Kick-off memo: GPU workstation case

Rendering and AI studios want four large graphics cards in one machine beside the desk, with no server room. We will sell them an empty case, 4U class in capacity but floor-standing on castors. Plan for 1,000 a year.

The buyer fits:
- four graphics cards, 335 to 360 mm long, 3.5 to 4 slots thick, 1.8 kg each, with PCIe brackets (120 x 18.42 mm, pitch 20.32), on riser boards with holes 141 x 28.5 mm. Shorter cards are welcome.
- an ATX or SSI-EEB motherboard up to 305 x 330 mm, seven slots, port opening 158.75 x 44.45 mm, cooler up to 160 mm high, 5 kg in all
- two ATX supplies, face 150 x 86 mm, 2.5 kg each
- two 360 mm radiators, 2 kg each
- 120 mm fans (holes at 105 mm) and 92 mm fans (82.5 mm).

Targets:
- Floor space 500 wide x 660 deep x 720 mm high, with the castors turned any way.
- Empty mass 26 kg at most; two people lift it.
- 2,000 W of heat, with the air leaving no more than 15 K above the room.
- Card ends held through a 1 g knock along the case.
- Rolls loaded over 5 mm door sills; does not tip on a 10 degree ramp.
- Sides open without tools, with a pull of 60 N at most.
- Fans changed with the cards left in; fingers kept out of them.
- On top: four USB-A, one USB-C, two audio sockets, power and reset.
- Top and front stay in view, and should look and feel solid.
- No drive bays now, but leave a way to add them.

Works cost: 400 euros at most, with no more than 25,000 euros of tools made for this product.

We cut, punch, press, bend, weld, machine and coat metal in house. Our usual suppliers do castings, extrusions, mouldings, anodising, glass, foam, circuit boards, looms and catalogue hardware.

# The design

**What has to be carried**

Fans aside, the contents come to 4 x 1.8 + 5 + 2 x 2.5 + 2 x 2 = 21.2 kg. With a case at the 26 kg limit, that is 47 kg on the floor. On an uneven floor it can stand on two opposite castors, with about 24 kg on each. I allow 80 N for the cards, 60 N each for the board and for the supplies, and 50 N for the radiators.

A 1 g knock along the case puts 1.8 x 9.81 = 18 N on a card's end; I use 20 N. The heat needs 2,000 / (1.2 x 1,005 x 15) = 0.11 m3/s, or 110 l/s.

**Where four thick cards go**

Four cards, each with one free slot for air, take 20 slots, or 406 mm. If they stack above the motherboard, 406 + 305 + 86 for a supply makes 797 mm, over the 720 limit. If they lie ahead of the board, 360 + 330 = 690 mm, over the 660 limit. So they go beside it, with a wall down the middle of a body 380 wide, 550 deep and 590 high.

The cards lie flat, one above another, in the left chamber. The board is on the wall's right face. For its ports to look backwards from there, it has to hang upside down. From the board's face to the inside of the side panel I get 179 mm for the cooler.

The supplies stand on 12 mm posts, one in each chamber, up to 98 mm. The card frame runs from 138 to 558 mm. Fans 25 mm thick under the roof end 6 mm above the first card slot.

**A frame with both sides open**

An extruded skeleton would still need sheet walls for slots, fans and supplies, so it adds pieces. A welded box has to be dressed and coated as one bulky object. I choose 1.2 mm galvanised DX51D, punched, bent, powder-coated piece by piece, and joined with 77 countersunk blind rivets of one size. The turret punch and brake need little special tooling, which the tool budget asks for. Only two steel pieces are common enough for a progressive die: the slot cover, 19 per case, and the corner gusset, eight per case.

Base and roof are channels, front and rear are pans, all with 12 mm flanges. The gussets, 34 mm on a leg, sit behind the side flanges and keep the open sides square. The centre wall is a shear web that takes cards and board down to the base. A hat-shaped cable channel stiffens it and gives 13 tie points. Five spare rivet holes in the wall are the way to add drive bays.

Top and front are 4 mm 5052 aluminium, routed, brushed and anodised. In steel of that thickness the pair would weigh 7.0 kg against 2.4 kg, and the case would go from 23 to 27.6 kg, over the limit. Blind clinched studs keep fixings out of sight; the nuts lie just inside the open sides.

**Holding a card by its far end**

The bracket is screwed to a ledge, and its tongue is trapped between the slot wall and the riser plate's edge. The far end needs something that fits 335 to 360 mm. Fixed rests would suit one length. I use an upright bar across the open side, with four sliding arms that press foam pads on the cards' ends.

The bar moves in 10 mm steps and slides 4 mm either way in its slots; each arm slides another 3 mm either way. The pads then reach 330 to 364 mm without a gap. Ribs 26 mm deep stiffen the bar against twisting and pass the top fans by 2 mm.

An arm loaded at its tip sees 20 x 149 = 2,980 N mm. At the foot's slot 12.6 mm of width is left. In 2.5 mm sheet that gives 227 MPa; 2 mm would reach about 355. So the arms are 2.5 mm S355, laser-cut with one bend.

**Air, and fans that come out the easy way**

Fans screwed up from inside would mean working in that 6 mm over the top card. Instead three fans hang on a flat bracket that lies on the frame's outside, under a mesh, and lifts out through a window. There are four such sets, two in the roof and two in front. A thirteenth 120 fan sits low in front, and two 92 fans at the rear.

The mesh has 6 mm hexagons at 7.5 pitch, which is 64% open. Each bracket opens 346 cm2, so a set passes 221 cm2. With the low grilles the front has about 560 cm2, and roof and rear fan grilles 510. At 110 l/s the air moves at 2.0 and 2.2 m/s.

**Sides, floor and ports**

Hooks would need a sliding stroke, and a gap as long beside the front panel. I use four ball studs in 10 N spring clips, so the pull is 40 N and the gap 4 mm. Two captive thumb screws per side stop a knock from opening it. The panels stand on the ends of the castor rails.

A 38 mm wheel climbing 5 mm needs 0.92 of its load. With 24 kg on it that is 216 N; I design for 250 N. Each rail is a 46 x 8 mm aluminium bar, sawn, drilled and tapped, held by two rows of screws that come down through the base. The castors are bought, braked and rated at 30 kg.

The port sockets stand on one passive board under a riveted steel plate. Their leads are tied to the board, so a pull doesn't reach the solder. The power switch is bought; the reset cap is turned.

**Order of assembly**

Standoffs are pressed in first. The centre wall gets its channel, slot frames, riser plate and covers on the bench, then drops into the base. End walls with their gussets follow, then the roof, rivets, clips, rails and castors. The port plate goes on from above and its board in through the open side, then come bar and arms. Fan brackets, meshes, front and top panels close the outside, and the side panels come last.

**Check against the memo**

- Floor space: met. The brake pedals reach furthest: about 455 wide, 600 deep and 650 mm high.
- Mass: met at an estimated 23 kg, to be weighed.
- Cards: 335 to 360 mm met for four within 6 mm of one length, as they share the bar. With four fitted, one arm moves to a spare pair of threads, and a 3.5-slot card in the second seat meets only about half of its arm's width. Below 330 mm the bar hangs on one screw at each end, and below 310 mm a card has only bracket and riser. No card has anything under its far end, only the pad's friction. So the arms need a longer slide, for mixed and short cards, and a ledge that can be set under each card.
- Knock: the arm holds by calculation. Loaded at its tip it bends about 5 mm, and the bar's twist adds to that, more so when all four press at once. The bar's stress under 4 x 2,980 = 11,920 N mm has to be worked out, then the whole tested.
- Motherboard, cooler and supplies: met. The 305 x 330 mm board has 484 x 523 mm above the supply, the 160 mm cooler 179 mm, and a 150 mm supply a chamber 180 mm wide.
- Radiators: met, top right and in front, on brackets for 3 x 120 = 360 mm. Top left takes one only if the first card seat is empty and its arm is off.
- Heat: openings sized for it; the 15 K is to be tested with the buyer's fans.
- Sills: missed when pushed at the top, as the wheels are small. The leading pair needs 0.92 x 434 / 2 = 200 N from a push at axle height, and more from a higher one, which loads it further. It stands 221 mm ahead of the middle, so at the top 434 x 221 / 650 = 148 N already tips the case. Larger wheels and a low push grip must be worked out together and tested; such castors swing wider, at the cost of stance.
- Ramp: met. With the wheels turned inward the base reaches 149 mm from the middle. Even with all the weight at the top, 10 degrees shifts it 115 mm. Whether the brakes hold there is to be tested. On the level a sideways push of about 100 N at the top (434 x 149 / 650) tips the evenly loaded case; a wider stance would cost floor space. Someone leaning on it can do that, so the parked case needs feet set wider than its wheels, inside the 500 mm width.
- Side panels: no tools, 40 N by the clips' rating; to be tested.
- Fans: changing them is met, keeping fingers out not yet. They change with the cards in, and on the closed case they lie behind holes of 5 and 6 mm, except at eight card slots that have no cover. Those are open 14 mm wide until a card's bracket fills them, so they need covers too. With a side off they are bare inside, so they need wire guards there, within the 6 mm over the top card; whether they clear its backplate is to be tried.
- Ports and buttons: met, with four USB-A, one USB-C, two audio, power and reset.
- Look and feel: served by the 4 mm panels, to be judged on the first case.
- Drive bays: met, by the spare holes.
- Cost and tools: not costed. Punched and riveted sheet, stock bar and catalogue hardware serve them, but parts, hours and tools must be priced against the 400 and 25,000 euros.

The case has no handles, so two people lift it by the rails. Its seams have no gaskets against radio noise, so that must be measured on a fitted case.

**Not for sale as drawn**

The model that follows doesn't yet have the larger wheels with their grip, the feet for parking, the inner fan guards, the last eight slot covers or the arms with longer slides and ledges. All five hold up its release. Together they may add 26 - 23 = 3 kg and 720 - 650 = 70 mm of height, and mass, floor space and ramp must be worked out again with them.

design.py (build123d, millimetres) builds the pieces and their assembly, and ends with product, the parts list, where each made piece names the folder of its shop programs. Its other words: bodies: what moves as one, the first standing still; joins: how the copies of a body hold; joints: a tree, each at 0 in the pose drawn; after: joints that move first; holds_by: the pair that keeps a setting, or hand, or load; stops: copies that meet at the end of a range; rolls: how it runs on the floor; cables: drawn only; order: each copy with the way it comes from, and how far; show: about six seconds of the product at work; comes_out: pulls right out; along: threaded on before the wire is fixed; in_place: wound, tied or threaded where it sits; carries: the load of its use; yearly: how many are made in a year; spec: the ratings, loads, sizes and flows of such a product; tools: tool points with their payload. Part 1 of 2:

FILE: design.py
"""Dual-chamber GPU workstation case on castors: graphics cards left of the centre wall, motherboard right of it."""
from build123d import *
from build123d.topology import SkipClean


# Envelope and sheet. Places are measured from the middle of the case's underside.
WIDTH, DEPTH, HEIGHT = 380, 550, 590
PLATE, BEVEL, SEAM = 4, 1, 0.5  # aluminium panels, and the gap between them
EDGE_BREAK = 0.3  # on the panels' backs and the castor rails' sawn ends
SHEET = 1.2  # steel, bent to an inside radius of one thickness
RIM, RIM_LINE = 12, 7  # a flange, and its row of rivets from the outside of the bend
CORNER = 3  # flanges stop this short of a corner
SIDE_DEPTH = 8  # side panels
HALF = WIDTH / 2 - SIDE_DEPTH
STAND_OFF = 2 * SHEET  # a mesh and its fan bracket lie between the frame and an aluminium panel
FRONT, REAR = -DEPTH / 2 + PLATE + STAND_OFF, DEPTH / 2 - SHEET
TOP = HEIGHT - PLATE - STAND_OFF
SLIT_Y, SLIT = 234, (2, 8)  # in the rails of base and top frame
MID = TOP / 2

# Fasteners
RIVET_HOLE, SINK_D, SINK_ANGLE = 3.4, 6, 120  # takes a DIN 7337 rivet of 3.2, or an M3 screw
M3_CLEAR, M4_CLEAR, COLLAR_H = 3.4, 4.5, 1.1
STANDOFF_D, SHORT_STANDOFF, LONG_STANDOFF, PORT_STANDOFF = 5.4, 8, 12, 16  # wide enough to bear a board round an ATX hole of 3.96
STUD_HEAD, STUD_SEAT, STUD_L = 7.1, 2, 10  # concealed studs in the panels' backs
BITE = 0.04
DIMPLE_D, TOP_DIMPLE, FRONT_DIMPLE = 12, (160, -248), (160, 20)  # a panel rests on these where it has no mesh under it
END_RIVET_X, DECK_RIVET_Y, FRONT_RIVET_Z = (-135, -45, 45, 135), (218, 81, -56, -158, -244), range(40, 541, 100)
GUSSET_LEG, GUSSET_TIP, GUSSET_R, GUSSET_HOLES, GUSSET_EYE = 37, 8, 1, (18, 28.5), 5
GUSSET_OUTLINE = [(CORNER, CORNER), (GUSSET_LEG, CORNER), (GUSSET_LEG, GUSSET_TIP), (GUSSET_TIP, GUSSET_LEG), (CORNER, GUSSET_LEG)]

# Vents and fans
VENT_W, VENT_L, VENT_R, VENT_X, VENT_Y = 118, 362, 7, 95, 51.5
VENT_Z = 367  # the front vents repeat the top ones
MESH_COMB = (6, 7.5, ((9, 49), (10, 48)))  # a staggered field: holes across, their pitch, and two grids, one in the gaps of the other
MESH_W, MESH_L, STUD_GRID, MESH_SCREW_GRID = 152, 398, (138, 300), (138, 340)  # under the panels
FAN, FAN_HOLES, SMALL_FAN_HOLES = 120, 105, 82.5  # fan 120 and fan 92 seats
BRACKET_WINDOW, BRACKET_OPEN, FAN_OPEN = (126, 390), (84, 350), (114, 58)  # a bracket leaves outward through the frame's window, with its fans
FAN_SLOT, BOSS_L, BOSS_W, BOSS_H = 30, 35, 10, 3  # the fans' screw heads lie in the bosses, and 25 fans end 6 above the first card slot
GRILLE_HOLE, GRILLE_PITCH = 5, 6.2
LOW_VENT_Z, LOW_COMB = 95, (GRILLE_HOLE, GRILLE_PITCH, ((9, 15), (10, 16)))  # punched in the front wall; the left one guards the seventh fan
REAR_FANS, REAR_COMB = [(126, 198), (126, 292)], (GRILLE_HOLE, GRILLE_PITCH, ((7, 11), (8, 12)))

# Ports
PORT_W, PORT_L, PORT_R, PORT_Y, PORT_ROW = 297, 34, 5, -200, 1.7
PORT_PLATE, PORT_RIVET_GRID, PORT_OPEN = (330, 64), (316, 44), (290, 54)  # under the top panel
USB_X, JACK_X, TYPE_C_X, RESET_X, POWER_X = [-126.7 + 35 * i for i in range(4)], (22.2, 31), 42.5, 77.8, 117.8
USB_MOUTH, TYPE_C_MOUTH, JACK_BORE = (12.5, 5.1), (8.4, 2.6), 3.6  # USB-A, USB-C, 3.5 mm audio
USB_H, TYPE_C_H, JACK_H = 15, 16.5, 16.5  # each plug goes home before its body meets the plate
USB_CUT, TYPE_C_CUT, JACK_NOSE, RESET_D, POWER_BARREL, POWER_HEAD = (15, 7, 2), (9.8, 4), 6, 8, 16, 18
PCB, BOARD_X, BOARD_W, BOARD_HOLE, USB_LEG, USB_LEGS = 1.6, (-140, 92), 51, 3.2, 2.3, 13.1
BOARD_SCREWS = [(x, y) for x in (-109, -39, 58) for y in (-21.5, 21.5)]
LEAD_X, LEAD_D, WIRE_D, LEAD_TIE_Y, TIE_SPAN = [*USB_X, TYPE_C_X, sum(JACK_X) / 2], 4.5, 1.3, 16, 7  # a tie through the board relieves each lead
TIE_HOLES = [(x + s * TIE_SPAN / 2, LEAD_TIE_Y) for x in LEAD_X for s in (-1, 1)]
TACT_H, TACT_BUTTON, TACT_PINS, RESET_WIRES, RESET_TRAVEL, POWER_TRAVEL = 11, 3.5, 6.5, 6, 0.25, 2.5
CAP_FLANGE, CAP_SOCKET, CAP_BORE, CAP_BODY, CAP_H, CAP_CHAMFER = 10, 2.4, 4, 5.6, 7.4, 0.4  # captive under the port plate and flush with it, resting on the switch

# Slots: PCIe bracket 120 x 18.42, pitch 20.32; a seated card's tab lies 108.2 over the board
SLOT_PITCH, SLOT_Y, SLOT_OPEN, SLOT_OPEN_MID, CARD_SLOTS, BOARD_SLOTS = 20.32, 256, (96, 14), 58, 20, 7
COVER_T, COVER_L, COVER_W, TONGUE_L, TONGUE_W = 0.8, 120, 18.42, 7.3, 10.2
TAB_L, TAB_SPAN, TAB_SCREW, TAB_NOTCH, LEDGE_OVER_BOARD = 11.4, (-6.4, 12.4), 5.08, 4.4, 108.2
LEDGE_SCREW, FRAME_R = 5.55, 1  # a screw's collar from the slots' wall; a tight bend keeps it one thickness clear
COVER_TAPER, COVER_VENT, COVER_VENT_GRID, TONGUE_PLAY = 4, (26, 3), (30, 6, 3, 2), 0.7
COVER_EDGES = [[(-COVER_T, tab), (COVER_TAPER, tab), (2 * COVER_TAPER, s * COVER_W / 2), (COVER_L - TONGUE_L - COVER_TAPER, s * COVER_W / 2),
                (COVER_L - TONGUE_L, s * TONGUE_W / 2), (COVER_L, s * TONGUE_W / 2)] for s, tab in zip((-1, 1), TAB_SPAN)]
CARD_SCREW_Z = [549.3 - SLOT_PITCH * i for i in range(CARD_SLOTS)]
COVERED = [*range(0, 16, 2), *range(16, CARD_SLOTS)]
CARD_FRAME_Z, FRAME_SCREW_Y, FRAME_SCREW_Z = (138, 558), 267.5, (195, 340, 485)

# Riser plate
RISER_Y, RISER_Z, RISER_R = (74.5, SLOT_Y - COVER_T - TONGUE_PLAY), (139.5, 555.5), 3  # its rear edge traps the brackets' tongues
RISER_BACK = SHEET - SHORT_STANDOFF
RISER_POSTS = [(y, z - 5 * SLOT_PITCH * i) for i in range(4) for y in (245.5, 104.5) for z in (546.5, 518)]
RISER_SCREWS = [(246.5, 535), (82.5, 535), (228, 356), (98.5, 364), (246.5, 160.5), (82.5, 160.5)]
CARD_LEDGE = RISER_BACK - SHORT_STANDOFF - PCB - LEDGE_OVER_BOARD

# Motherboard, upside down: ATX and SSI-EEB holes and the ATX port aperture, from datum hole A
ATX_Y, ATX_Z = SLOT_Y - 12.27, 479  # ATX: from hole A to the inside of the slots' wall
ATX_HOLES = [(0, 0), (0, 124.46), (22.86, 281.94), (312.42, -5.08), (312.42, 124.46), (312.42, 281.94),
             *[(u, v) for u in (154.94, 227.33) for v in (0, 124.46, 281.94)]]
IO_SIZE, IO_FROM_A, IO_DROP = (44.45, 158.75), 131.98, 3.81
BOARD_LEDGE = SHORT_STANDOFF + PCB + LEDGE_OVER_BOARD
BOARD_SCREW_Z = [ATX_Z - 128.4 + SLOT_PITCH * i for i in range(BOARD_SLOTS)]
BOARD_FRAME_Z, IO_RETURN = (180, 344, 498), 64

# Supplies: ATX face 150 x 86, either way up
PSU_X, PSU_H, PSU_OPEN, PSU_LUG, PSU_SCREW = 95, 86, (126, 80), (12, 16), 4
PSU_Z = LONG_STANDOFF + PSU_H / 2
PSU_HOLES, PSU_LUG_AT = [(69, 37), (-69, 37), (69, -27)], (45, 37)
PSU_POSTS = [(65, 137), (45, 245)]  # a supply rests on two pairs, level with its screw holes

# Edge breaks: every punched piece is brushed; they are drawn on those that a hand meets on the closed case
SHEET_BREAK = 0.2  # the punch's roll-over on one face, and the burr brushed off the other
OPEN_HOLES = (3, PSU_SCREW, M4_CLEAR, GRILLE_HOLE)  # small holes that a finger meets, at a collar's rim too; those for rivets and clinched parts stay square

# Centre wall and cable channel
WINDOWS = [(22.5, 103, 9, 130.5), (-150, -78, 344.5, 496), (-240, -150, 509, 575)]  # y from, to; z from, to
WINDOW_R = 8
SPARE_HOLE, SPARE_POSTS = 4.2, [(53, 479), (66.5, 400), (61, 197), (-67.5, 400)]
OPTION_HOLES = [(-94, 329), (-94, 269), (-94, 209), (-189, 329), (-189, 209)]  # left empty: this model has no drive bays
BRIDGE, WALL_BRIDGES = (16, 3, 2.8), [(y, z) for y in (29, -71) for z in (511.5, 173.5)]
CHANNEL_Y, CHANNEL_L, CHANNEL_W, CHANNEL_H, CHANNEL_FOOT = -3.5, 575, 30, 10, 10.5
CHANNEL_BRIDGES, CHANNEL_PITCH, CHANNEL_RIVET_Y, CHANNEL_RIVET_Z = 13, 40.8, 20.5, (-277.5, -146, 0, 146, 277.5)

# Support bar and card holders, for cards 3.5 to 4 slots thick: the first, third and fourth holder and the spare collars face the four riser seats.
# The pads reach cards 330 to 364 long, and down to 310 with the bar on its front screw at each end.
BAR_Y, BAR_W, BAR_SCREWS, BAR_STEP, BAR_PLAY, BAR_SLOT = -121.5, 40, 20, 10, 4, 3.8
BAR_RIB = 26  # as deep as the top fans allow, so that the holders don't twist the bar
HOLDER_Z = [538.5 - 4 * SLOT_PITCH * i for i in range(5)]
HOLDERS, HOLDER_W, HOLDER_ARM, HOLDER_REACH, HOLDER_PLAY = 4, 16, 150, 27.5, 3
HOLDER_T, HOLDER_R = 2.5, 3.75  # thick enough to hold a card's end through a knock
PAD_L, PAD_T, PAD_R = 142, 3, 1
TIE_Z, TIE_W, TIE_T, BUNDLE = 316, 2.5, 1, BAR_RIB + 16

# Side panels: they stand on the castor rails, clip on at four corners, and are locked and earthed by two captive thumb screws
BALL_D, BALL_HOLE, BALL_REACH, CLIP_T, CLIP_W, CLIP_THROAT = 3.2, 4.4, 20, 0.3, 7, 0.75
SIDE_NOSE = -DEPTH / 2 + PLATE + 4  # room for the front edge as the rear swings out
EAR_L, EAR_W, EAR_R, EAR_Z, EAR_SCREW, RELIEF = 24, 24, 5, 165, 16, 5
RETAINER_HOLE, RETAINER_D, RETAINER_H, KNOB_D, KNOB_H, THUMB_L, THUMB_TURNS = 5.6, 8, 5, 12, 7, 10, 8

# Castors
RAIL_Y, RAIL_L, RAIL_W, RAIL_T, RAIL_R = 239, WIDTH, 46, 8, 0.5
RAIL_HOLES = [(x, y) for x in (-160, -25, 25, 160) for y in (-13, 13)]  # two rows, against a castor's knock on a sill
CASTOR_X, CASTOR_H, CASTOR_HOLES, CASTOR_T, RACE_D, RACE_H = 167, 52, 36, 2, 34, 7
WHEEL_D, WHEEL_W, HUB_D, TRAIL, FORK_GAP = 38, 18, 30, 18, 22
AXLE, PEDAL_PIVOT, PEDAL_TIP, PEDAL_SWING = (-TRAIL, WHEEL_D / 2 - CASTOR_H), (-38, -12), (-57, -8), 15
LIFT = CASTOR_H + RAIL_T

UP, DOWN, LEFT, RIGHT, FORE, AFT = (0, 0, 1), (0, 0, -1), (-1, 0, 0), (1, 0, 0), (0, -1, 0), (0, 1, 0)
STANDING = (Align.CENTER, Align.CENTER, Align.MIN)
HANGING = (Align.CENTER, Align.CENTER, Align.MAX)


def seat(x, y, z, out, along=None):
    """A place on a face that looks along out."""
    return Location(Plane((x, y, z), x_dir=along or (AFT if out[0] else RIGHT), z_dir=out))


def grid(across, along):
    return GridLocations(across, along, 2, 2).local_locations


# Where the pieces stand in the case
TOP_AT, FRONT_AT, REAR_AT, SLOTS_AT = Pos(0, 0, TOP), Pos(0, FRONT, 0), Pos(0, REAR, 0), Pos(0, SLOT_Y, 0)
TOP_PANEL_AT, FRONT_PANEL_AT = Pos(0, 0, HEIGHT - PLATE), seat(0, FRONT - STAND_OFF, 0, FORE)
CHANNEL_AT, RISER_AT, BAR_AT = Pos(0, CHANNEL_Y, MID), Pos(RISER_BACK, 0, 0), Pos(-HALF, BAR_Y, MID)
PORT_AT = Pos(0, PORT_Y, TOP)
BOARD_AT = PORT_AT * Pos(0, 0, SHEET - PORT_STANDOFF - PCB)
SOCKETS_AT = BOARD_AT * Pos(0, PORT_ROW, PCB)
POWER_AT = PORT_AT * Pos(POWER_X, PORT_ROW, SHEET)
TOP_VENTS = [seat(s * VENT_X, VENT_Y, TOP, UP) for s in (-1, 1)]
FRONT_VENTS = [seat(s * VENT_X, FRONT, VENT_Z, FORE) for s in (-1, 1)]
VENTS = TOP_VENTS + FRONT_VENTS
LOW_VENTS = [seat(s * VENT_X, FRONT, LOW_VENT_Z, FORE) for s in (-1, 1)]
REAR_VENTS = [seat(x, REAR, z, AFT) for x, z in REAR_FANS]
SIDES = [Pos(-WIDTH / 2, 0, MID), Pos(WIDTH / 2, 0, MID) * Rot(0, 180, 0)]
RAILS = [Pos(0, s * RAIL_Y, 0) for s in (-1, 1)]
CASTORS = [rail * Pos(s * CASTOR_X, 0, -RAIL_T) for rail in RAILS for s in (-1, 1)]
HOLDERS_AT = [Pos(-HALF - SHEET, BAR_Y, z) for z in HOLDER_Z[:HOLDERS]]
COVERS = [*[Pos(CARD_LEDGE, SLOT_Y, CARD_SCREW_Z[i] - COVER_W / 2) for i in COVERED],
          *[Pos(BOARD_LEDGE, SLOT_Y, z + COVER_W / 2) * Rot(0, 180, 0) for z in BOARD_SCREW_Z]]
CORNERS = [(s, y, dy, z, dz) for s in (-1, 1) for y, dy in ((FRONT, 1), (REAR, -1)) for z, dz in ((0, 1), (TOP, -1))]
GUSSETS = [seat(s * (HALF - 1.5 * SHEET), y, z, (dy * dz, 0, 0), (0, dy, 0)) for s, y, dy, z, dz in CORNERS]

# Seats of the rivets, on the countersunk face
DECKS = ((0, DOWN), (TOP, UP))
END_RIVETS = [seat(x, y, z, out) for z, out in DECKS for y in (FRONT + RIM_LINE, REAR - RIM_LINE) for x in END_RIVET_X]
DECK_RIVETS = [seat(SHEET - RIM_LINE, y, z, out) for z, out in DECKS for y in DECK_RIVET_Y]
FRONT_RIVETS = [seat(SHEET - RIM_LINE, FRONT, z, FORE) for z in FRONT_RIVET_Z]
FOOT_RIVETS = [*[seat(CARD_LEDGE + SHEET - RIM_LINE, REAR, z, AFT) for z in (CARD_FRAME_Z[0] + RIM, sum(CARD_FRAME_Z) / 2, CARD_FRAME_Z[1] - RIM)],
               *[seat(x - SHEET + RIM_LINE, REAR, z, AFT) for x, low, high in ((IO_RETURN, *BOARD_FRAME_Z[:2]), (BOARD_LEDGE, *BOARD_FRAME_Z[1:]))
                 for z in (low + RIM, high - RIM)]]
CHANNEL_RIVETS = [CHANNEL_AT * seat(-SHEET, s * CHANNEL_RIVET_Y, z, LEFT) for s in (-1, 1) for z in CHANNEL_RIVET_Z]
POST_RIVETS = [seat(s * HALF, y + dy * RIM_LINE, z + dz * v, (s, 0, 0)) for s, y, dy, z, dz in CORNERS for v in GUSSET_HOLES]
CLIP_RIVETS, CATCHES = [[seat(s * HALF, y + dy * u, z + dz * RIM_LINE, (s, 0, 0), (0, dy, 0)) for s, y, dy, z, dz in CORNERS] for u in GUSSET_HOLES]
PORT_RIVETS = [PORT_AT * p * Pos(0, 0, SHEET) for p in grid(*PORT_RIVET_GRID)]
RIVETS = CHANNEL_RIVETS + END_RIVETS + DECK_RIVETS + FRONT_RIVETS + FOOT_RIVETS + POST_RIVETS + PORT_RIVETS

# Seats of the dimples and the panels' studs on the frame's outside; each panel's four nuts lie just inside the open sides
TOP_DIMPLES = [seat(s * TOP_DIMPLE[0], TOP_DIMPLE[1], TOP, UP) for s in (-1, 1)]
FRONT_DIMPLES = [seat(s * FRONT_DIMPLE[0], FRONT, FRONT_DIMPLE[1], FORE) for s in (-1, 1)]
RIM_STUDS = [vent * Pos(s * STUD_GRID[0] / 2, STUD_GRID[1] / 2) for vent, s in zip(VENTS, (-1, 1, -1, 1))]
TOP_STUDS, FRONT_STUDS = RIM_STUDS[:2] + TOP_DIMPLES, RIM_STUDS[2:] + FRONT_DIMPLES
STUDS = TOP_STUDS + FRONT_STUDS

# Seats of the standoffs on their sheet's back, and of the screws' heads
ATX_POSTS = [seat(0, ATX_Y - u, ATX_Z - v, RIGHT) for u, v in ATX_HOLES]
SUPPLY_POSTS = [seat(s * PSU_X + t * x, y, 0, UP) for x, y in PSU_POSTS for s in (-1, 1) for t in (-1, 1)]
PORT_POSTS = [PORT_AT * seat(x, y, SHEET, DOWN) for x, y in BOARD_SCREWS]
PLATE_POSTS = [seat(SHEET, y, z, LEFT) for y, z in RISER_SCREWS]
CARD_POSTS = [seat(RISER_BACK, y, z, LEFT) for y, z in RISER_POSTS]
SHORT_POSTS = ATX_POSTS + PLATE_POSTS + CARD_POSTS
PLATE_SCREWS = [post * Pos(0, 0, SHORT_STANDOFF + SHEET) for post in PLATE_POSTS]
FRAME_SCREWS = [seat(-SHEET, FRAME_SCREW_Y, z, LEFT) for z in FRAME_SCREW_Z]
MESH_SCREWS = [vent * p * Pos(0, 0, STAND_OFF) for vent in VENTS for p in grid(*MESH_SCREW_GRID)]
SUNK_SCREWS = PLATE_SCREWS + FRAME_SCREWS + MESH_SCREWS
COVER_SCREWS = [cover * seat(-COVER_T, LEDGE_SCREW, COVER_W / 2, LEFT) for cover in COVERS]
EARS = [side * seat(EAR_SCREW, DEPTH / 2, s * EAR_Z, AFT) for side in SIDES for s in (-1, 1)]
PORT_SCREWS = [post * Pos(0, 0, PORT_STANDOFF + PCB) for post in PORT_POSTS]
BAR_END_SCREWS = [BAR_AT * seat(-SHEET, s * BAR_SCREWS / 2, t * (MID - RIM_LINE), LEFT) for s in (-1, 1) for t in (-1, 1)]
HOLDER_SCREWS = [holder * seat(-HOLDER_T, s * BAR_SCREWS / 2, 0, LEFT) for holder in HOLDERS_AT for s in (-1, 1)]
M3_SCREWS = HOLDER_SCREWS + BAR_END_SCREWS + PORT_SCREWS + COVER_SCREWS
RAIL_SCREWS = [rail * seat(x, y, SHEET, UP) for rail in RAILS for x, y in RAIL_HOLES]
CASTOR_SCREWS = [castor * p * seat(0, 0, -CASTOR_T, DOWN) for castor in CASTORS for p in grid(CASTOR_HOLES, CASTOR_HOLES)]
M4_SCREWS = RAIL_SCREWS + CASTOR_SCREWS
NUTS = [stud * seat(0, 0, (0 if stud in RIM_STUDS else STAND_OFF) - SHEET, DOWN) for stud in STUDS]

# Forms, on the face that they rise from
RAIL_COLLARS = [seat(SHEET - HALF, BAR_Y + BAR_STEP * i, z, RIGHT) for z in (RIM_LINE, TOP - RIM_LINE) for i in range(-2, 3)]
BAR_COLLARS = [seat(0, s * BAR_SCREWS / 2, z - MID, RIGHT) for z in HOLDER_Z for s in (-1, 1)]
CARD_COLLARS = [seat(CARD_LEDGE + SHEET, SLOT_Y + LEDGE_SCREW, z, RIGHT) for z in CARD_SCREW_Z]
BOARD_COLLARS = [*[seat(BOARD_LEDGE - SHEET, SLOT_Y + LEDGE_SCREW, z, LEFT) for z in BOARD_SCREW_Z], *[screw * seat(0, 0, -3 * SHEET, DOWN) for screw in FRAME_SCREWS]]
MESH_COLLARS = [screw * seat(0, 0, -STAND_OFF - SHEET, DOWN) for screw in MESH_SCREWS]
TOP_COLLARS, FRONT_COLLARS = RAIL_COLLARS[5:] + MESH_COLLARS[:8], MESH_COLLARS[8:]
REAR_COLLARS = [ear * seat(0, 0, -2 * SHEET, DOWN) for ear in EARS]
FAN_BOSSES = [p * seat(0, 0, -SHEET, DOWN, AFT) for apart in (FAN, 2 * FAN + FAN_HOLES) for p in grid(FAN_HOLES, apart)]
WALL_LOOPS = [seat(SHEET, y, z, RIGHT) for y, z in WALL_BRIDGES]
CHANNEL_LOOPS = [seat(-CHANNEL_H, 0, CHANNEL_PITCH * (i - CHANNEL_BRIDGES // 2), LEFT) for i in range(CHANNEL_BRIDGES)]

# ---- Sheet metal features

def folded(axis, corners, start, end, t=SHEET, r=SHEET):
    """Sheet bent round corners, with its metal on their left, from start to end along axis."""
    plane, way = {"X": (Plane.YZ, RIGHT), "Y": (Plane.XZ, AFT), "Z": (Plane.XY, UP)}[axis]
    face = [Vector(corner) for corner in corners]
    lefts = [Vector(a.Y - b.Y, b.X - a.X).normalized() * t for a, b in zip(face, face[1:])]
    back = [point + a + b for point, a, b in zip(face, [Vector()] + lefts, lefts + [Vector()])]
    with BuildPart() as strip:
        with BuildSketch(Plane(Vector(way) * start, plane.x_dir, plane.z_dir)) as section:
            Polygon(*face, *back[::-1], align=None)
            for a, b, *pair in zip(lefts, lefts[1:], face[1:], back[1:]):
                for corner, radius in zip(pair, (r + t, r) if a.cross(b).Z > 0 else (r, r + t)):
                    fillet(section.vertices().sort_by_distance(corner)[0], radius)
        extrude(amount=end - start, dir=way)
    return strip.part


def dressed(part, ease, t=SHEET):
    """A sheet with its cut edges broken by ease on both faces; with 0 it keeps the outline that the tools cut."""
    cut, broad = set(), set()
    for face in part.faces():
        narrow = 2 * face.area < t * sum(side.length for side in face.edges())
        (cut if narrow else broad).update(face.edges())
    raw = [side for side in part.edges() if side in cut and side in broad]
    raw = [side for side in raw if not side.is_closed or 2 * side.radius > SINK_D or round(2 * side.radius, 2) in OPEN_HOLES]
    return chamfer(raw, ease) if ease else part


def within(at, seats):
    """Seats of the case, as places in the piece that stands at `at`."""
    return [at.inverse() * place for place in seats]


def pierce(at, seats, d, sunk=False):
    with Locations(*within(at, seats)):
        if sunk:
            CounterSinkHole(d / 2, SINK_D / 2, 2 * SHEET, SINK_ANGLE)
        else:
            Hole(d / 2, 3.5 * SHEET)


def collars(seats):
    """Drawn collars, tapped M3."""
    with Locations(*seats):
        Cylinder((3 + SHEET) / 2, COLLAR_H, align=STANDING)
        Hole(1.5, 2 * SHEET)


def dimples(seats):
    """Embossed seats for a panel, each with a hole for its stud."""
    with BuildPart(mode=Mode.PRIVATE) as hump:
        Cone(DIMPLE_D / 2 + STAND_OFF, DIMPLE_D / 2, STAND_OFF, align=STANDING)
    with Locations(*seats):
        add(hump.part)
        add(Pos(0, 0, -SHEET) * hump.part, mode=Mode.SUBTRACT)
        Hole(M4_CLEAR / 2, 2 * STAND_OFF)


def staggered(pitch, grids):
    return [place for counts in grids for place in GridLocations(pitch * 3 ** 0.5, pitch, *counts).local_locations]


def perforate(seats, d, pitch, grids):
    """A field of round holes about each seat."""
    with SkipClean(), Locations(*[middle * place for middle in seats for place in staggered(pitch, grids)]):
        Hole(d / 2, 2 * SHEET)


def slits(z):
    """Through both rails of a deck, from their edges at z."""
    with Locations((-HALF, SLIT_Y, z), (HALF, SLIT_Y, z)):
        Box(4 * SHEET, SLIT[0], 2 * SLIT[1], mode=Mode.SUBTRACT)


def bridges(seats):
    """Lanced loops for cable ties."""
    length, width, height = BRIDGE
    with BuildPart(mode=Mode.PRIVATE) as hump:
        with BuildSketch(Plane.XZ):
            Trapezoid(length, height, 45, align=(Align.CENTER, Align.MIN))
        extrude(amount=width / 2, both=True)
    with Locations(*seats):
        add(hump.part)
        add(Pos(0, 0, -SHEET) * hump.part, mode=Mode.SUBTRACT)


def span(u0, u1, v0, v1, r=0, mode=Mode.ADD):
    """A rectangle by its edges."""
    with Locations(((u0 + u1) / 2, (v0 + v1) / 2)):
        RectangleRounded(u1 - u0, v1 - v0, r, mode=mode) if r else Rectangle(u1 - u0, v1 - v0, mode=mode)


def on_deck(seats, upper):
    return [place for place in seats if (place.position.Z > MID) == upper]


def on_end(seats, rear):
    return [place for place in seats if (place.position.Y > 0) == rear]


# ---- Aluminium panels

def make_top_panel():
    with BuildPart() as panel:
        with BuildSketch():
            span(-WIDTH / 2, WIDTH / 2, PLATE + SEAM - DEPTH / 2, DEPTH / 2)
            with Locations((-VENT_X, VENT_Y), (VENT_X, VENT_Y)):
                RectangleRounded(VENT_W, VENT_L, VENT_R, mode=Mode.SUBTRACT)
            with Locations((0, PORT_Y)):
                RectangleRounded(PORT_W, PORT_L, PORT_R, mode=Mode.SUBTRACT)
        extrude(amount=PLATE)
        chamfer(panel.edges().group_by(Axis.Z)[-1], BEVEL)
        chamfer(panel.edges().group_by(Axis.Z)[0], EDGE_BREAK)
        with Locations(*[(stud.position.X, stud.position.Y) for stud in TOP_STUDS]):
            Hole(STUD_HEAD / 2, STUD_SEAT)
    return panel.part


def make_front_panel():
    with BuildPart() as panel:
        with BuildSketch():
            span(-WIDTH / 2, WIDTH / 2, 0, HEIGHT)
            with Locations((-VENT_X, VENT_Z), (VENT_X, VENT_Z)):
                RectangleRounded(VENT_W, VENT_L, VENT_R, mode=Mode.SUBTRACT)
            with Locations((-VENT_X, LOW_VENT_Z), (VENT_X, LOW_VENT_Z)):  # the seventh fan's screws go in through the left one
                RectangleRounded(VENT_W, VENT_W, VENT_R, mode=Mode.SUBTRACT)
        extrude(amount=PLATE)
        chamfer(panel.edges().group_by(Axis.Z)[-1], BEVEL)
        chamfer(panel.edges().group_by(Axis.Z)[0], EDGE_BREAK)
        with Locations(*[(stud.position.X, stud.position.Z) for stud in FRONT_STUDS]):
            Hole(STUD_HEAD / 2, STUD_SEAT)
    return panel.part


def make_vent_mesh(ease=SHEET_BREAK):
    """The punches enter from the outside, and roll over the edge of each cell there."""
    across, pitch, grids = MESH_COMB
    with BuildPart() as blank:
        Box(MESH_W, MESH_L, SHEET, align=STANDING)
        pierce(Pos(0, 0, -SHEET), grid(*STUD_GRID), M4_CLEAR)
        pierce(Pos(0, 0, -SHEET), grid(*MESH_SCREW_GRID), RIVET_HOLE, sunk=True)
    with BuildPart() as cell:
        with BuildSketch():
            RegularPolygon(across / 2, 6, major_radius=False)
        extrude(amount=SHEET - ease)
        if ease:
            extrude(cell.faces().sort_by(Axis.Z)[-1], ease, taper=-45)
    back, *rim, face = blank.faces().sort_by(Axis.Z)
    throat, *walls, mouth = cell.faces().sort_by(Axis.Z)
    cells = staggered(pitch, grids)
    skins = [Face(skin.outer_wire(), skin.inner_wires() + [place * end.wire() for place in cells]) for skin, end in ((back, throat), (face, mouth))]
    return Solid(Shell([*skins, *rim, *[place * wall for place in cells for wall in walls]]))


# ---- Riveted frame

def make_base(ease=SHEET_BREAK):
    with BuildPart() as base:
        add(folded("Y", [(-HALF, RIM), (-HALF, 0), (HALF, 0), (HALF, RIM)], FRONT, REAR))
        pierce(Pos(), on_deck(END_RIVETS + DECK_RIVETS + CLIP_RIVETS, False), RIVET_HOLE, sunk=True)
        pierce(Pos(), on_deck(CATCHES, False), BALL_HOLE)
        pierce(Pos(), SUPPLY_POSTS, STANDOFF_D)
        pierce(Pos(), RAIL_SCREWS, M4_CLEAR)
        collars(on_deck(RAIL_COLLARS, False))
        slits(RIM)
    return dressed(base.part, ease)


def make_top_frame(ease=SHEET_BREAK):
    with BuildPart() as frame:
        add(folded("Y", [(HALF, -RIM), (HALF, 0), (-HALF, 0), (-HALF, -RIM)], FRONT, REAR))
        with BuildSketch():
            with Locations((-VENT_X, VENT_Y), (VENT_X, VENT_Y)):
                RectangleRounded(*BRACKET_WINDOW, WINDOW_R)
            with Locations((0, PORT_Y)):
                RectangleRounded(*PORT_OPEN, WINDOW_R)
        extrude(amount=-SHEET, mode=Mode.SUBTRACT)
        pierce(TOP_AT, on_deck(END_RIVETS + DECK_RIVETS + CLIP_RIVETS, True), RIVET_HOLE, sunk=True)
        pierce(TOP_AT, on_deck(CATCHES, True), BALL_HOLE)
        pierce(TOP_AT, PORT_RIVETS, RIVET_HOLE)
        pierce(TOP_AT, RIM_STUDS[:2], M4_CLEAR)
        dimples(within(TOP_AT, TOP_DIMPLES))
        collars(within(TOP_AT, TOP_COLLARS))
        slits(-RIM)
    return dressed(frame.part, ease)


def end_wall(at, rear):
    """The pan that both end walls start from; its outer face lies on y = 0."""
    way, inward = (-1, -RIM) if rear else (1, RIM)
    with BuildPart() as wall:
        add(folded("Z", [(-HALF, inward), (-HALF, 0), (HALF, 0), (HALF, inward)][::way], RIM + 0.3, TOP - RIM - 0.3))
        add(folded("X", [(inward, TOP - SHEET), (0, TOP - SHEET), (0, SHEET), (inward, SHEET)][::way], CORNER - HALF, HALF - CORNER))
        pierce(at, on_end(POST_RIVETS, rear), RIVET_HOLE, sunk=True)
        pierce(at, on_end(END_RIVETS, rear), RIVET_HOLE)
    return wall.part


def make_front_wall(ease=SHEET_BREAK):
    with BuildPart() as wall:
        add(end_wall(FRONT_AT, False))
        with BuildSketch(Plane.XZ):
            with Locations((-VENT_X, VENT_Z), (VENT_X, VENT_Z)):
                RectangleRounded(*BRACKET_WINDOW, WINDOW_R)
            with Locations((-VENT_X, LOW_VENT_Z)), GridLocations(FAN_HOLES, FAN_HOLES, 2, 2):  # the seventh fan
                Circle(M4_CLEAR / 2)
        extrude(amount=-SHEET, mode=Mode.SUBTRACT)
        pierce(FRONT_AT, FRONT_RIVETS, RIVET_HOLE, sunk=True)
        pierce(FRONT_AT, RIM_STUDS[2:], M4_CLEAR)
        dimples(within(FRONT_AT, FRONT_DIMPLES))
        collars(within(FRONT_AT, FRONT_COLLARS))
        perforate(within(FRONT_AT, LOW_VENTS), *LOW_COMB)
    return dressed(wall.part, ease)


def make_rear_wall(ease=SHEET_BREAK):
    low, step, high = BOARD_FRAME_Z
    with BuildPart() as wall:
        add(end_wall(REAR_AT, True))
        with BuildSketch(Plane.XZ):
            span(CARD_LEDGE + SHEET, -RIM_LINE, CARD_FRAME_Z[0] + SHEET, CARD_FRAME_Z[1] - SHEET)
            span(SHEET + CORNER, IO_RETURN - SHEET, low + SHEET, high - SHEET)
            span(SHEET + CORNER, BOARD_LEDGE - SHEET, step, high - SHEET)
            with Locations(*REAR_FANS), GridLocations(SMALL_FAN_HOLES, SMALL_FAN_HOLES, 2, 2):
                Circle(M4_CLEAR / 2)
            with Locations((-PSU_X, PSU_Z), (PSU_X, PSU_Z)):
                Rectangle(*PSU_OPEN)
                with Locations(PSU_LUG_AT, -Vector(PSU_LUG_AT)):
                    Rectangle(*PSU_LUG, mode=Mode.SUBTRACT)
                with Locations(*[s * Vector(p) for p in (*PSU_HOLES, PSU_LUG_AT) for s in (-1, 1)]):
                    Circle(PSU_SCREW / 2)
        extrude(amount=SHEET, mode=Mode.SUBTRACT)
        pierce(REAR_AT, FOOT_RIVETS, RIVET_HOLE, sunk=True)
        collars(within(REAR_AT, REAR_COLLARS))
        perforate(within(REAR_AT, REAR_VENTS), *REAR_COMB)
    return dressed(wall.part, ease)


def make_centre_wall():
    tip, nose = SHEET - RIM, FRONT + SHEET
    with BuildPart() as wall:
        add(folded("Y", [(tip, SHEET), (SHEET, SHEET), (SHEET, TOP - SHEET), (tip, TOP - SHEET)], FRONT + RIM + 1, REAR - RIM - 1))
        add(folded("Z", [(tip, nose), (SHEET, nose), (SHEET, REAR - SHEET)], 2 * CORNER, TOP - 2 * CORNER))
        with BuildSketch(Plane.YZ):
            for window in WINDOWS:
                span(*window, WINDOW_R)
            with Locations(*SPARE_POSTS):
                Circle(SPARE_HOLE / 2)
            with Locations(*OPTION_HOLES):
                Circle(RIVET_HOLE / 2)
            with Locations(*[(SLOT_Y - COVER_T / 2, z + COVER_W / 2) for z in BOARD_SCREW_Z]):  # for the tongues
                Rectangle(COVER_T + 2 * TONGUE_PLAY, TONGUE_W + 2 * TONGUE_PLAY)
        extrude(amount=SHEET, mode=Mode.SUBTRACT)
        pierce(Pos(), DECK_RIVETS + FRONT_RIVETS + CHANNEL_RIVETS + FRAME_SCREWS, RIVET_HOLE)
        pierce(Pos(), ATX_POSTS + PLATE_POSTS, STANDOFF_D)
        bridges(WALL_LOOPS)
    return wall.part


def make_gusset():
    near, far = GUSSET_HOLES
    with BuildPart() as gusset:
        with BuildSketch() as blank:
            Polygon(*GUSSET_OUTLINE, align=None)
            fillet(blank.vertices(), GUSSET_R)
            with Locations((near, RIM_LINE), (RIM_LINE, near), (RIM_LINE, far)):
                Circle(RIVET_HOLE / 2, mode=Mode.SUBTRACT)
            with Locations((far, RIM_LINE)):
                Circle(GUSSET_EYE / 2, mode=Mode.SUBTRACT)
        extrude(amount=SHEET / 2, both=True)
    return gusset.part


def make_cable_channel():
    crown, foot = CHANNEL_W / 2, CHANNEL_W / 2 + CHANNEL_FOOT
    side = [(-SHEET, foot), (-SHEET, crown), (-CHANNEL_H, crown)]
    with BuildPart() as channel:
        add(folded("Z", side + [(x, -y) for x, y in side[::-1]], -CHANNEL_L / 2, CHANNEL_L / 2))
        pierce(CHANNEL_AT, CHANNEL_RIVETS, RIVET_HOLE, sunk=True)
        bridges(CHANNEL_LOOPS)
    return channel.part


RECESS = REAR - SHEET - SLOT_Y  # from the slots' wall to the rear wall
LIP = RECESS - 0.3


def make_card_frame(ease=SHEET_BREAK):
    low, high = CARD_FRAME_Z
    ledge = [(CARD_LEDGE + SHEET - RIM, RECESS - SHEET), (CARD_LEDGE, RECESS - SHEET), (CARD_LEDGE, 0)]
    with BuildPart() as frame:
        add(folded("Z", ledge + [(0, 0), (0, LIP)], low + CORNER, high - CORNER, r=FRAME_R))
        add(folded("X", [(LIP, high), (0, high), (0, low), (LIP, low)], CARD_LEDGE + CORNER, -CORNER, r=FRAME_R))
        with BuildSketch(Plane.XZ), Locations(*[(CARD_LEDGE + SLOT_OPEN_MID, z - COVER_W / 2) for z in CARD_SCREW_Z]):
            Rectangle(*SLOT_OPEN)
        extrude(amount=-SHEET, mode=Mode.SUBTRACT)
        collars(within(SLOTS_AT, CARD_COLLARS))
        pierce(SLOTS_AT, FRAME_SCREWS, RIVET_HOLE, sunk=True)
        pierce(SLOTS_AT, FOOT_RIVETS[:3], RIVET_HOLE)
    return dressed(frame.part, ease)


def make_board_frame(ease=SHEET_BREAK):
    low, step, high = BOARD_FRAME_Z
    root = [(SHEET, LIP), (SHEET, 0)]
    with BuildPart() as frame:
        add(folded("Z", root + [(IO_RETURN - CORNER, 0)], low + CORNER, high - CORNER, r=FRAME_R))
        for x, start, end in ((IO_RETURN, low + CORNER, step - RELIEF), (BOARD_LEDGE, step, high - CORNER)):
            add(folded("Z", root + [(x, 0), (x, RECESS - SHEET), (x - SHEET + RIM, RECESS - SHEET)], start, end, r=FRAME_R))
        add(folded("X", [(LIP, high), (0, high), (0, step)], SHEET + CORNER, BOARD_LEDGE - CORNER, r=FRAME_R))
        add(folded("X", [(0, step), (0, low), (LIP, low)], SHEET + CORNER, IO_RETURN - CORNER, r=FRAME_R))
        floor = step - CORNER  # folded in from the ledge, it closes the recess where that widens
        add(folded("Y", [(IO_RETURN, floor), (BOARD_LEDGE, floor), (BOARD_LEDGE, step + RIM)], CORNER, RECESS - CORNER, r=FRAME_R))
        with BuildSketch(Plane.XY.offset(floor)):
            span(IO_RETURN - SHEET, BOARD_LEDGE - CORNER - RELIEF, SHEET, LIP)
        extrude(amount=SHEET)
        with BuildSketch(Plane.XZ):
            with Locations(*[(BOARD_LEDGE - SLOT_OPEN_MID, z + COVER_W / 2) for z in BOARD_SCREW_Z]):
                Rectangle(*SLOT_OPEN)
            with Locations((SHORT_STANDOFF + PCB - IO_DROP, ATX_Z - IO_FROM_A)):
                Rectangle(*IO_SIZE, align=(Align.MIN, Align.MAX))
        extrude(amount=-SHEET, mode=Mode.SUBTRACT)
        collars(within(SLOTS_AT, BOARD_COLLARS))
        pierce(SLOTS_AT, FOOT_RIVETS[3:], RIVET_HOLE)
    return dressed(frame.part, ease)

# ---- Screwed-on pieces

def make_slot_cover():
    """The strip runs along x from the tab's underside and lies against y = 0."""
    with BuildPart() as cover:
        add(folded("Z", [(-COVER_T, TAB_L), (-COVER_T, -COVER_T), (COVER_L, -COVER_T)], -COVER_W, COVER_W, COVER_T, COVER_T))
        with BuildSketch(Plane.XZ):
            Polygon(*COVER_EDGES[0], *COVER_EDGES[1][::-1], align=None)
            with Locations((SLOT_OPEN_MID, 0)), GridLocations(*COVER_VENT_GRID):
                SlotOverall(*COVER_VENT, mode=Mode.SUBTRACT)
        extrude(amount=2 * TAB_L, both=True, mode=Mode.INTERSECT)
        with BuildSketch(Plane.YZ), Locations((TAB_SCREW, COVER_W)):
            SlotCenterToCenter(COVER_W, TAB_NOTCH, rotation=90)
        extrude(amount=-COVER_T, mode=Mode.SUBTRACT)
    return dressed(cover.part, SHEET_BREAK, COVER_T)


def make_riser_plate():
    with BuildPart() as plate:
        with BuildSketch(Plane.YZ):
            span(*RISER_Y, *RISER_Z, RISER_R)
        extrude(amount=-SHEET)
        pierce(RISER_AT, CARD_POSTS, STANDOFF_D)
        pierce(RISER_AT, PLATE_SCREWS, RIVET_HOLE, sunk=True)
    return plate.part


def make_fan_bracket():
    """Takes three 120 fans or a 360 radiator; over a card in the first seat, fans 25 thick only. Its outer face lies on z = 0."""
    with BuildPart() as boss:
        with BuildSketch():
            SlotOverall(BOSS_L + 2 * BOSS_H, BOSS_W + 2 * BOSS_H)
        extrude(amount=BOSS_H, taper=45)
    with BuildPart() as bracket:
        with BuildSketch():
            Rectangle(MESH_W, MESH_L)
            Rectangle(*BRACKET_OPEN, mode=Mode.SUBTRACT)
            with GridLocations(0, FAN, 1, 3):
                Rectangle(*FAN_OPEN, mode=Mode.SUBTRACT)
        extrude(amount=-SHEET)
        pierce(Pos(), grid(*STUD_GRID), M4_CLEAR)
        pierce(Pos(), grid(*MESH_SCREW_GRID), M3_CLEAR)
        with Locations(*FAN_BOSSES):
            add(boss.part)
            add(Pos(0, 0, -SHEET) * boss.part, mode=Mode.SUBTRACT)
        with BuildSketch(*FAN_BOSSES):
            SlotOverall(FAN_SLOT, M4_CLEAR)
        extrude(amount=BOSS_H, mode=Mode.SUBTRACT)
    return bracket.part


def make_support_bar():
    edge, ribbed = BAR_W / 2, MID - RIM - CORNER
    with BuildPart() as bar:
        add(folded("Z", [(BAR_RIB - SHEET, edge), (-SHEET, edge), (-SHEET, -edge), (BAR_RIB - SHEET, -edge)], -ribbed, ribbed))
        with BuildSketch(Plane.YZ):
            Rectangle(BAR_W - 2 * CORNER, TOP - 2 * CORNER)
            with GridLocations(BAR_SCREWS, TOP - 2 * RIM_LINE, 2, 2):
                SlotOverall(3 + 2 * BAR_PLAY, BAR_SLOT, mode=Mode.SUBTRACT)
        extrude(amount=-SHEET)
        collars(BAR_COLLARS)
    return bar.part


def make_card_holder():
    with BuildPart() as holder:
        add(folded("Z", [(HOLDER_ARM - HOLDER_T, HOLDER_REACH), (-HOLDER_T, HOLDER_REACH), (-HOLDER_T, -BAR_W / 2)], -HOLDER_W / 2, HOLDER_W / 2, HOLDER_T, HOLDER_R))
        with BuildSketch(Plane.YZ):
            SlotOverall(BAR_SCREWS + 3 + 2 * HOLDER_PLAY, M3_CLEAR)
        extrude(amount=-HOLDER_T, mode=Mode.SUBTRACT)
    return holder.part


def make_holder_pad():
    with BuildPart() as pad:
        with BuildSketch():
            RectangleRounded(PAD_L, HOLDER_W, PAD_R)
        extrude(amount=PAD_T)
    return pad.part


def make_side_panel(ease=SHEET_BREAK):
    """Fits either side; its outer face lies on x = 0. Two ears lie behind the rear wall."""
    tail, edge = DEPTH / 2, SIDE_DEPTH - SEAM
    with BuildPart() as panel:
        add(folded("Y", [(edge, MID), (0, MID), (0, -MID), (edge, -MID)], SIDE_NOSE + CORNER, tail - CORNER))
        add(folded("Z", [(edge, tail), (0, tail), (0, SIDE_NOSE), (edge, SIDE_NOSE)], CORNER - MID, MID - CORNER))
        with BuildSketch(Plane.XZ.offset(-tail)) as ears:
            for z in (-EAR_Z, EAR_Z):
                span(edge, EAR_L, z - EAR_W / 2, z + EAR_W / 2)
            fillet(ears.vertices().group_by(Axis.X)[-1], EAR_R)
        extrude(amount=SHEET)
        pierce(SIDES[0], [catch * Pos(0, 0, SIDE_DEPTH) for catch in CATCHES[:4]], BALL_HOLE)
        pierce(SIDES[0], EARS[:2], RETAINER_HOLE)
    return dressed(panel.part, ease)


def make_castor_rail():
    with BuildPart() as rail:
        Box(RAIL_L, RAIL_W, RAIL_T, align=HANGING)
        fillet(rail.edges().filter_by(Axis.X), RAIL_R)
        chamfer([side for end in rail.faces().filter_by(Axis.X) for side in end.edges()], EDGE_BREAK)
        with Locations(*RAIL_HOLES):
            Hole(2)
        with Locations((-CASTOR_X, 0), (CASTOR_X, 0)), GridLocations(CASTOR_HOLES, CASTOR_HOLES, 2, 2):
            Hole(2)
    return rail.part


# ---- Port strip

def make_port_plate(ease=SHEET_BREAK):
    with BuildPart() as plate:
        with BuildSketch():
            Rectangle(*PORT_PLATE)
            with Locations(*[(x, PORT_ROW) for x in USB_X]):
                RectangleRounded(*USB_CUT, mode=Mode.SUBTRACT)
            with Locations((TYPE_C_X, PORT_ROW)):
                SlotOverall(*TYPE_C_CUT, rotation=90, mode=Mode.SUBTRACT)
            for x, d in (*[(x, JACK_NOSE + 0.5) for x in JACK_X], (RESET_X, RESET_D + 0.5), (POWER_X, POWER_BARREL + 0.2)):
                with Locations((x, PORT_ROW)):
                    Circle(d / 2, mode=Mode.SUBTRACT)
        extrude(amount=SHEET)
        pierce(PORT_AT, PORT_RIVETS, RIVET_HOLE, sunk=True)
        pierce(PORT_AT, PORT_POSTS, STANDOFF_D)
    return dressed(plate.part, ease)


def make_port_board():
    with BuildPart() as board:
        with BuildSketch():
            span(*BOARD_X, -BOARD_W / 2, BOARD_W / 2)
            with Locations(*BOARD_SCREWS, *TIE_HOLES):
                Circle(BOARD_HOLE / 2, mode=Mode.SUBTRACT)
            with Locations(*[(x, PORT_ROW) for x in USB_X]), GridLocations(USB_LEGS, 0, 2, 1):
                Circle(USB_LEG / 2, mode=Mode.SUBTRACT)
        extrude(amount=PCB)
    return board.part


def make_reset_cap():
    with BuildPart() as cap:
        Cylinder(CAP_FLANGE / 2, CAP_BODY, align=STANDING)
        Cylinder(RESET_D / 2, CAP_H, align=STANDING)
        chamfer(cap.edges().sort_by(Axis.Z)[-1], CAP_CHAMFER)
        Hole(CAP_BORE / 2, CAP_SOCKET)
    return cap.part


# ---- Bought parts

def turned(*profile):
    with BuildPart() as part:
        with BuildSketch(Plane.XZ):
            Polygon(*profile, align=None)
        revolve(axis=Axis.Z)
    return part.part


def cross_recess(z, size, depth):
    with Locations((0, 0, z)):
        for turn in (0, 90):
            Box(size, size / 4, 2 * depth, rotation=(0, 0, turn), mode=Mode.SUBTRACT)


def make_rivet(grip):
    """As set: the body has swollen to fill its hole."""
    r = RIVET_HOLE / 2
    return turned((0, -0.6), (0.9, -0.6), (0.9, 0), (SINK_D / 2, 0), (r, -0.75), (r, -grip), (2.3, -grip - 0.6), (1.6, -grip - 2.5), (0, -grip - 2.5))


def make_pan_screw(d, length, head, height):
    with BuildPart() as screw:
        Cylinder(head / 2, height, align=STANDING)
        fillet(screw.edges().sort_by(Axis.Z)[-1], 0.55 * height)
        Cylinder(d / 2, length, align=HANGING)
        cross_recess(height, d, height / 2)
    return screw.part


def make_collar_screw():
    with BuildPart() as screw:
        add(make_pan_screw(3, 6, 5.6, 2.4))
        Cylinder(7.5 / 2, 0.7, align=STANDING)
    return screw.part


def make_sunk_screw():
    with BuildPart() as screw:
        add(turned((0, 0), (SINK_D / 2, 0), (1.5, -0.87), (1.5, -6), (0, -6)))
        cross_recess(0, 2.6, 0.7)
    return screw.part


def make_nut(thread, flats, height):
    with BuildPart() as nut:
        with BuildSketch():
            RegularPolygon(flats / 2, 6, major_radius=False)
            Circle(thread / 2, mode=Mode.SUBTRACT)
        extrude(amount=height)
    return nut.part


def make_flange_nut():  # its teeth are left off
    with BuildPart() as nut:
        add(make_nut(4, 7, 4.6))
        add(turned((2, 0), (5, 0), (5, 0.8), (3.4, 1.5), (2, 1.5)))
    return nut.part


def make_standoff(length):
    r = STANDOFF_D / 2
    return turned((1.5, 0), (r + BITE, 0), (r + BITE, SHEET), (r, SHEET), (r, length), (1.5, length))


def make_retainer():
    """Clinched in a side panel's ear, whose outer face is z = 0."""
    shank, body = RETAINER_HOLE / 2 + BITE, RETAINER_D / 2
    return turned((1.7, -SHEET), (shank, -SHEET), (shank, 0), (body, 0), (body, RETAINER_H), (1.7, RETAINER_H))


def make_thumb_screw():  # its knurl, and the spring that holds it clear once undone, are left off
    with BuildPart() as screw:
        Cylinder(KNOB_D / 2, KNOB_H, align=STANDING)
        chamfer(screw.edges().filter_by(GeomType.CIRCLE), 0.5)
        Cylinder(1.5, THUMB_L, align=HANGING)
        cross_recess(KNOB_H, 4, 2)
    return screw.part


def make_panel_stud():
    head = STUD_HEAD / 2 + BITE
    return turned((0, STUD_SEAT), (head, STUD_SEAT), (head, 0), (2, 0), (2, -STUD_L), (0, -STUD_L))


def make_ball_stud():
    """Its shoulder bears on the frame at z = 0."""
    ball, r, shank = SIDE_DEPTH - BALL_REACH, BALL_D / 2, BALL_HOLE / 2 + BITE
    with BuildPart() as stud:
        add(turned((0, SIDE_DEPTH), (shank, SIDE_DEPTH), (shank, SIDE_DEPTH - SHEET), (3.5, SIDE_DEPTH - SHEET), (3.5, 0),
                   (r, 0), (r, -5), (1, -7), (1, ball), (0, ball)))
        with Locations((0, 0, ball)):
            Sphere(r)
    return stud.part


def make_spring_clip():
    """Two wings close behind the ball and press on it by 0.2; the rivet's eye lies toward -x."""
    throat, eye = SIDE_DEPTH + 2 * SHEET - BALL_REACH + CLIP_THROAT, GUSSET_HOLES[0] - GUSSET_HOLES[1]
    wing = [(4, -CLIP_T), (1.2, throat), (2.4, throat - 1.5), (2.4 + CLIP_T, throat - 1.3), (1.2 + CLIP_T, throat + 0.1), (4 + CLIP_T, -CLIP_T)]
    with BuildPart() as clip:
        with BuildSketch(Plane.XZ):
            Polygon(*wing, align=None)
            mirror(about=Plane.YZ)
            span(eye - CLIP_W / 2, 4 + CLIP_T, -CLIP_T, 0)
        extrude(amount=CLIP_W / 2, both=True)
        for x, d in ((0, BALL_HOLE), (eye, RIVET_HOLE)):
            with Locations((x, 0, 0)):
                Hole(d / 2, CLIP_T)
    return clip.part


def make_usb_shell():
    with BuildPart() as shell:
        with BuildSketch():
            RectangleRounded(USB_MOUTH[0] + 0.6, USB_MOUTH[1] + 0.6, 0.6)
            Rectangle(*USB_MOUTH, mode=Mode.SUBTRACT)
        extrude(amount=USB_H)
    return shell.part


def make_usb_tongue():
    with BuildPart() as tongue:
        Box(*USB_MOUTH, USB_H - 8.9, align=STANDING)
        with Locations((0, 1.1)):
            Box(11.1, 1.84, USB_H - 0.4, align=STANDING)
    return tongue.part


def make_type_c_socket():
    with BuildPart() as socket:
        with BuildSketch():
            SlotOverall(TYPE_C_MOUTH[0] + 0.6, TYPE_C_MOUTH[1] + 0.6, rotation=90)
        extrude(amount=TYPE_C_H)
        with BuildSketch(Plane.XY.offset(TYPE_C_H)):
            SlotOverall(*TYPE_C_MOUTH, rotation=90)
        extrude(amount=-6.2, mode=Mode.SUBTRACT)
        Box(0.7, 6.7, TYPE_C_H - 1.7, align=STANDING)
    return socket.part


def make_audio_jack():
    with BuildPart() as jack:
        Box(8, 11, JACK_H - 2.5, align=STANDING)
        Cylinder(JACK_NOSE / 2, JACK_H, align=STANDING)
        with Locations((0, 0, 0.5)):
            Cylinder(JACK_BORE / 2, JACK_H, align=STANDING, mode=Mode.SUBTRACT)
    return jack.part


def make_reset_switch():
    with BuildPart() as body:
        Box(6, 6, 3.5, align=STANDING)
        with Locations((0, 0, 3.5)):
            Hole(TACT_BUTTON / 2 + 0.1, 0.8 + RESET_TRAVEL)
    return body.part


def make_reset_plunger():
    return turned((0, 2.7), (TACT_BUTTON / 2, 2.7), (TACT_BUTTON / 2, TACT_H), (0, TACT_H))


def make_power_switch():
    head, barrel, well = POWER_HEAD / 2, POWER_BARREL / 2, -0.5 - POWER_TRAVEL
    with BuildPart() as body:
        add(turned((0, well), (6.1, well), (6.1, 2), (head - 0.8, 2), (head, 1.2), (head, 0), (barrel, 0), (barrel, -15), (barrel - 1, -15), (barrel - 1, -26), (0, -26)))
        with Locations((-4, 0, -26), (4, 0, -26)):  # solder tabs
            Box(0.5, 2.8, 7, align=HANGING)
    return body.part


def make_power_button():
    return turned((0, -0.5), (6, -0.5), (6, 2.1), (5.8, 2.3), (0, 2.3))


def make_plug(length, width):
    """A lead's plug for a motherboard header; the lead enters at z = 0."""
    with BuildPart() as plug:
        Box(length, width, 16, align=STANDING)
        with Locations((0, 0, 16)):
            Box(length - 2, width - 2, 8, mode=Mode.SUBTRACT)
    return plug.part


def make_cable_tie(sheet, bundle, wide, r):
    """Drawn shut round a sheet below x = 0 and the leads above it."""
    with BuildPart() as tie:
        with BuildSketch():
            span(-sheet - TIE_T, bundle + TIE_T, -wide / 2 - TIE_T, wide / 2 + TIE_T, r + TIE_T)
            span(-sheet, bundle, -wide / 2, wide / 2, r, Mode.SUBTRACT)
        extrude(amount=TIE_W / 2, both=True)
        with Locations((3, wide / 2 + TIE_T + 2.5)):
            Box(3.6, 5, 4.7)
    return tie.part


def make_castor_plate():
    with BuildPart() as plate:
        with BuildSketch():
            RectangleRounded(RAIL_W, RAIL_W, 5)
            with GridLocations(CASTOR_HOLES, CASTOR_HOLES, 2, 2):
                Circle(M4_CLEAR / 2, mode=Mode.SUBTRACT)
        extrude(amount=-CASTOR_T)
        under = -RACE_H - CASTOR_T - 0.1  # ball race and king pin
        add(turned((0, 0), (RACE_D / 2, 0), (RACE_D / 2, -4), (RACE_D / 2 - 2, -RACE_H), (4, -RACE_H), (4, under), (6, under), (5, under - 1.5), (0, under - 1.5)))
    return plate.part
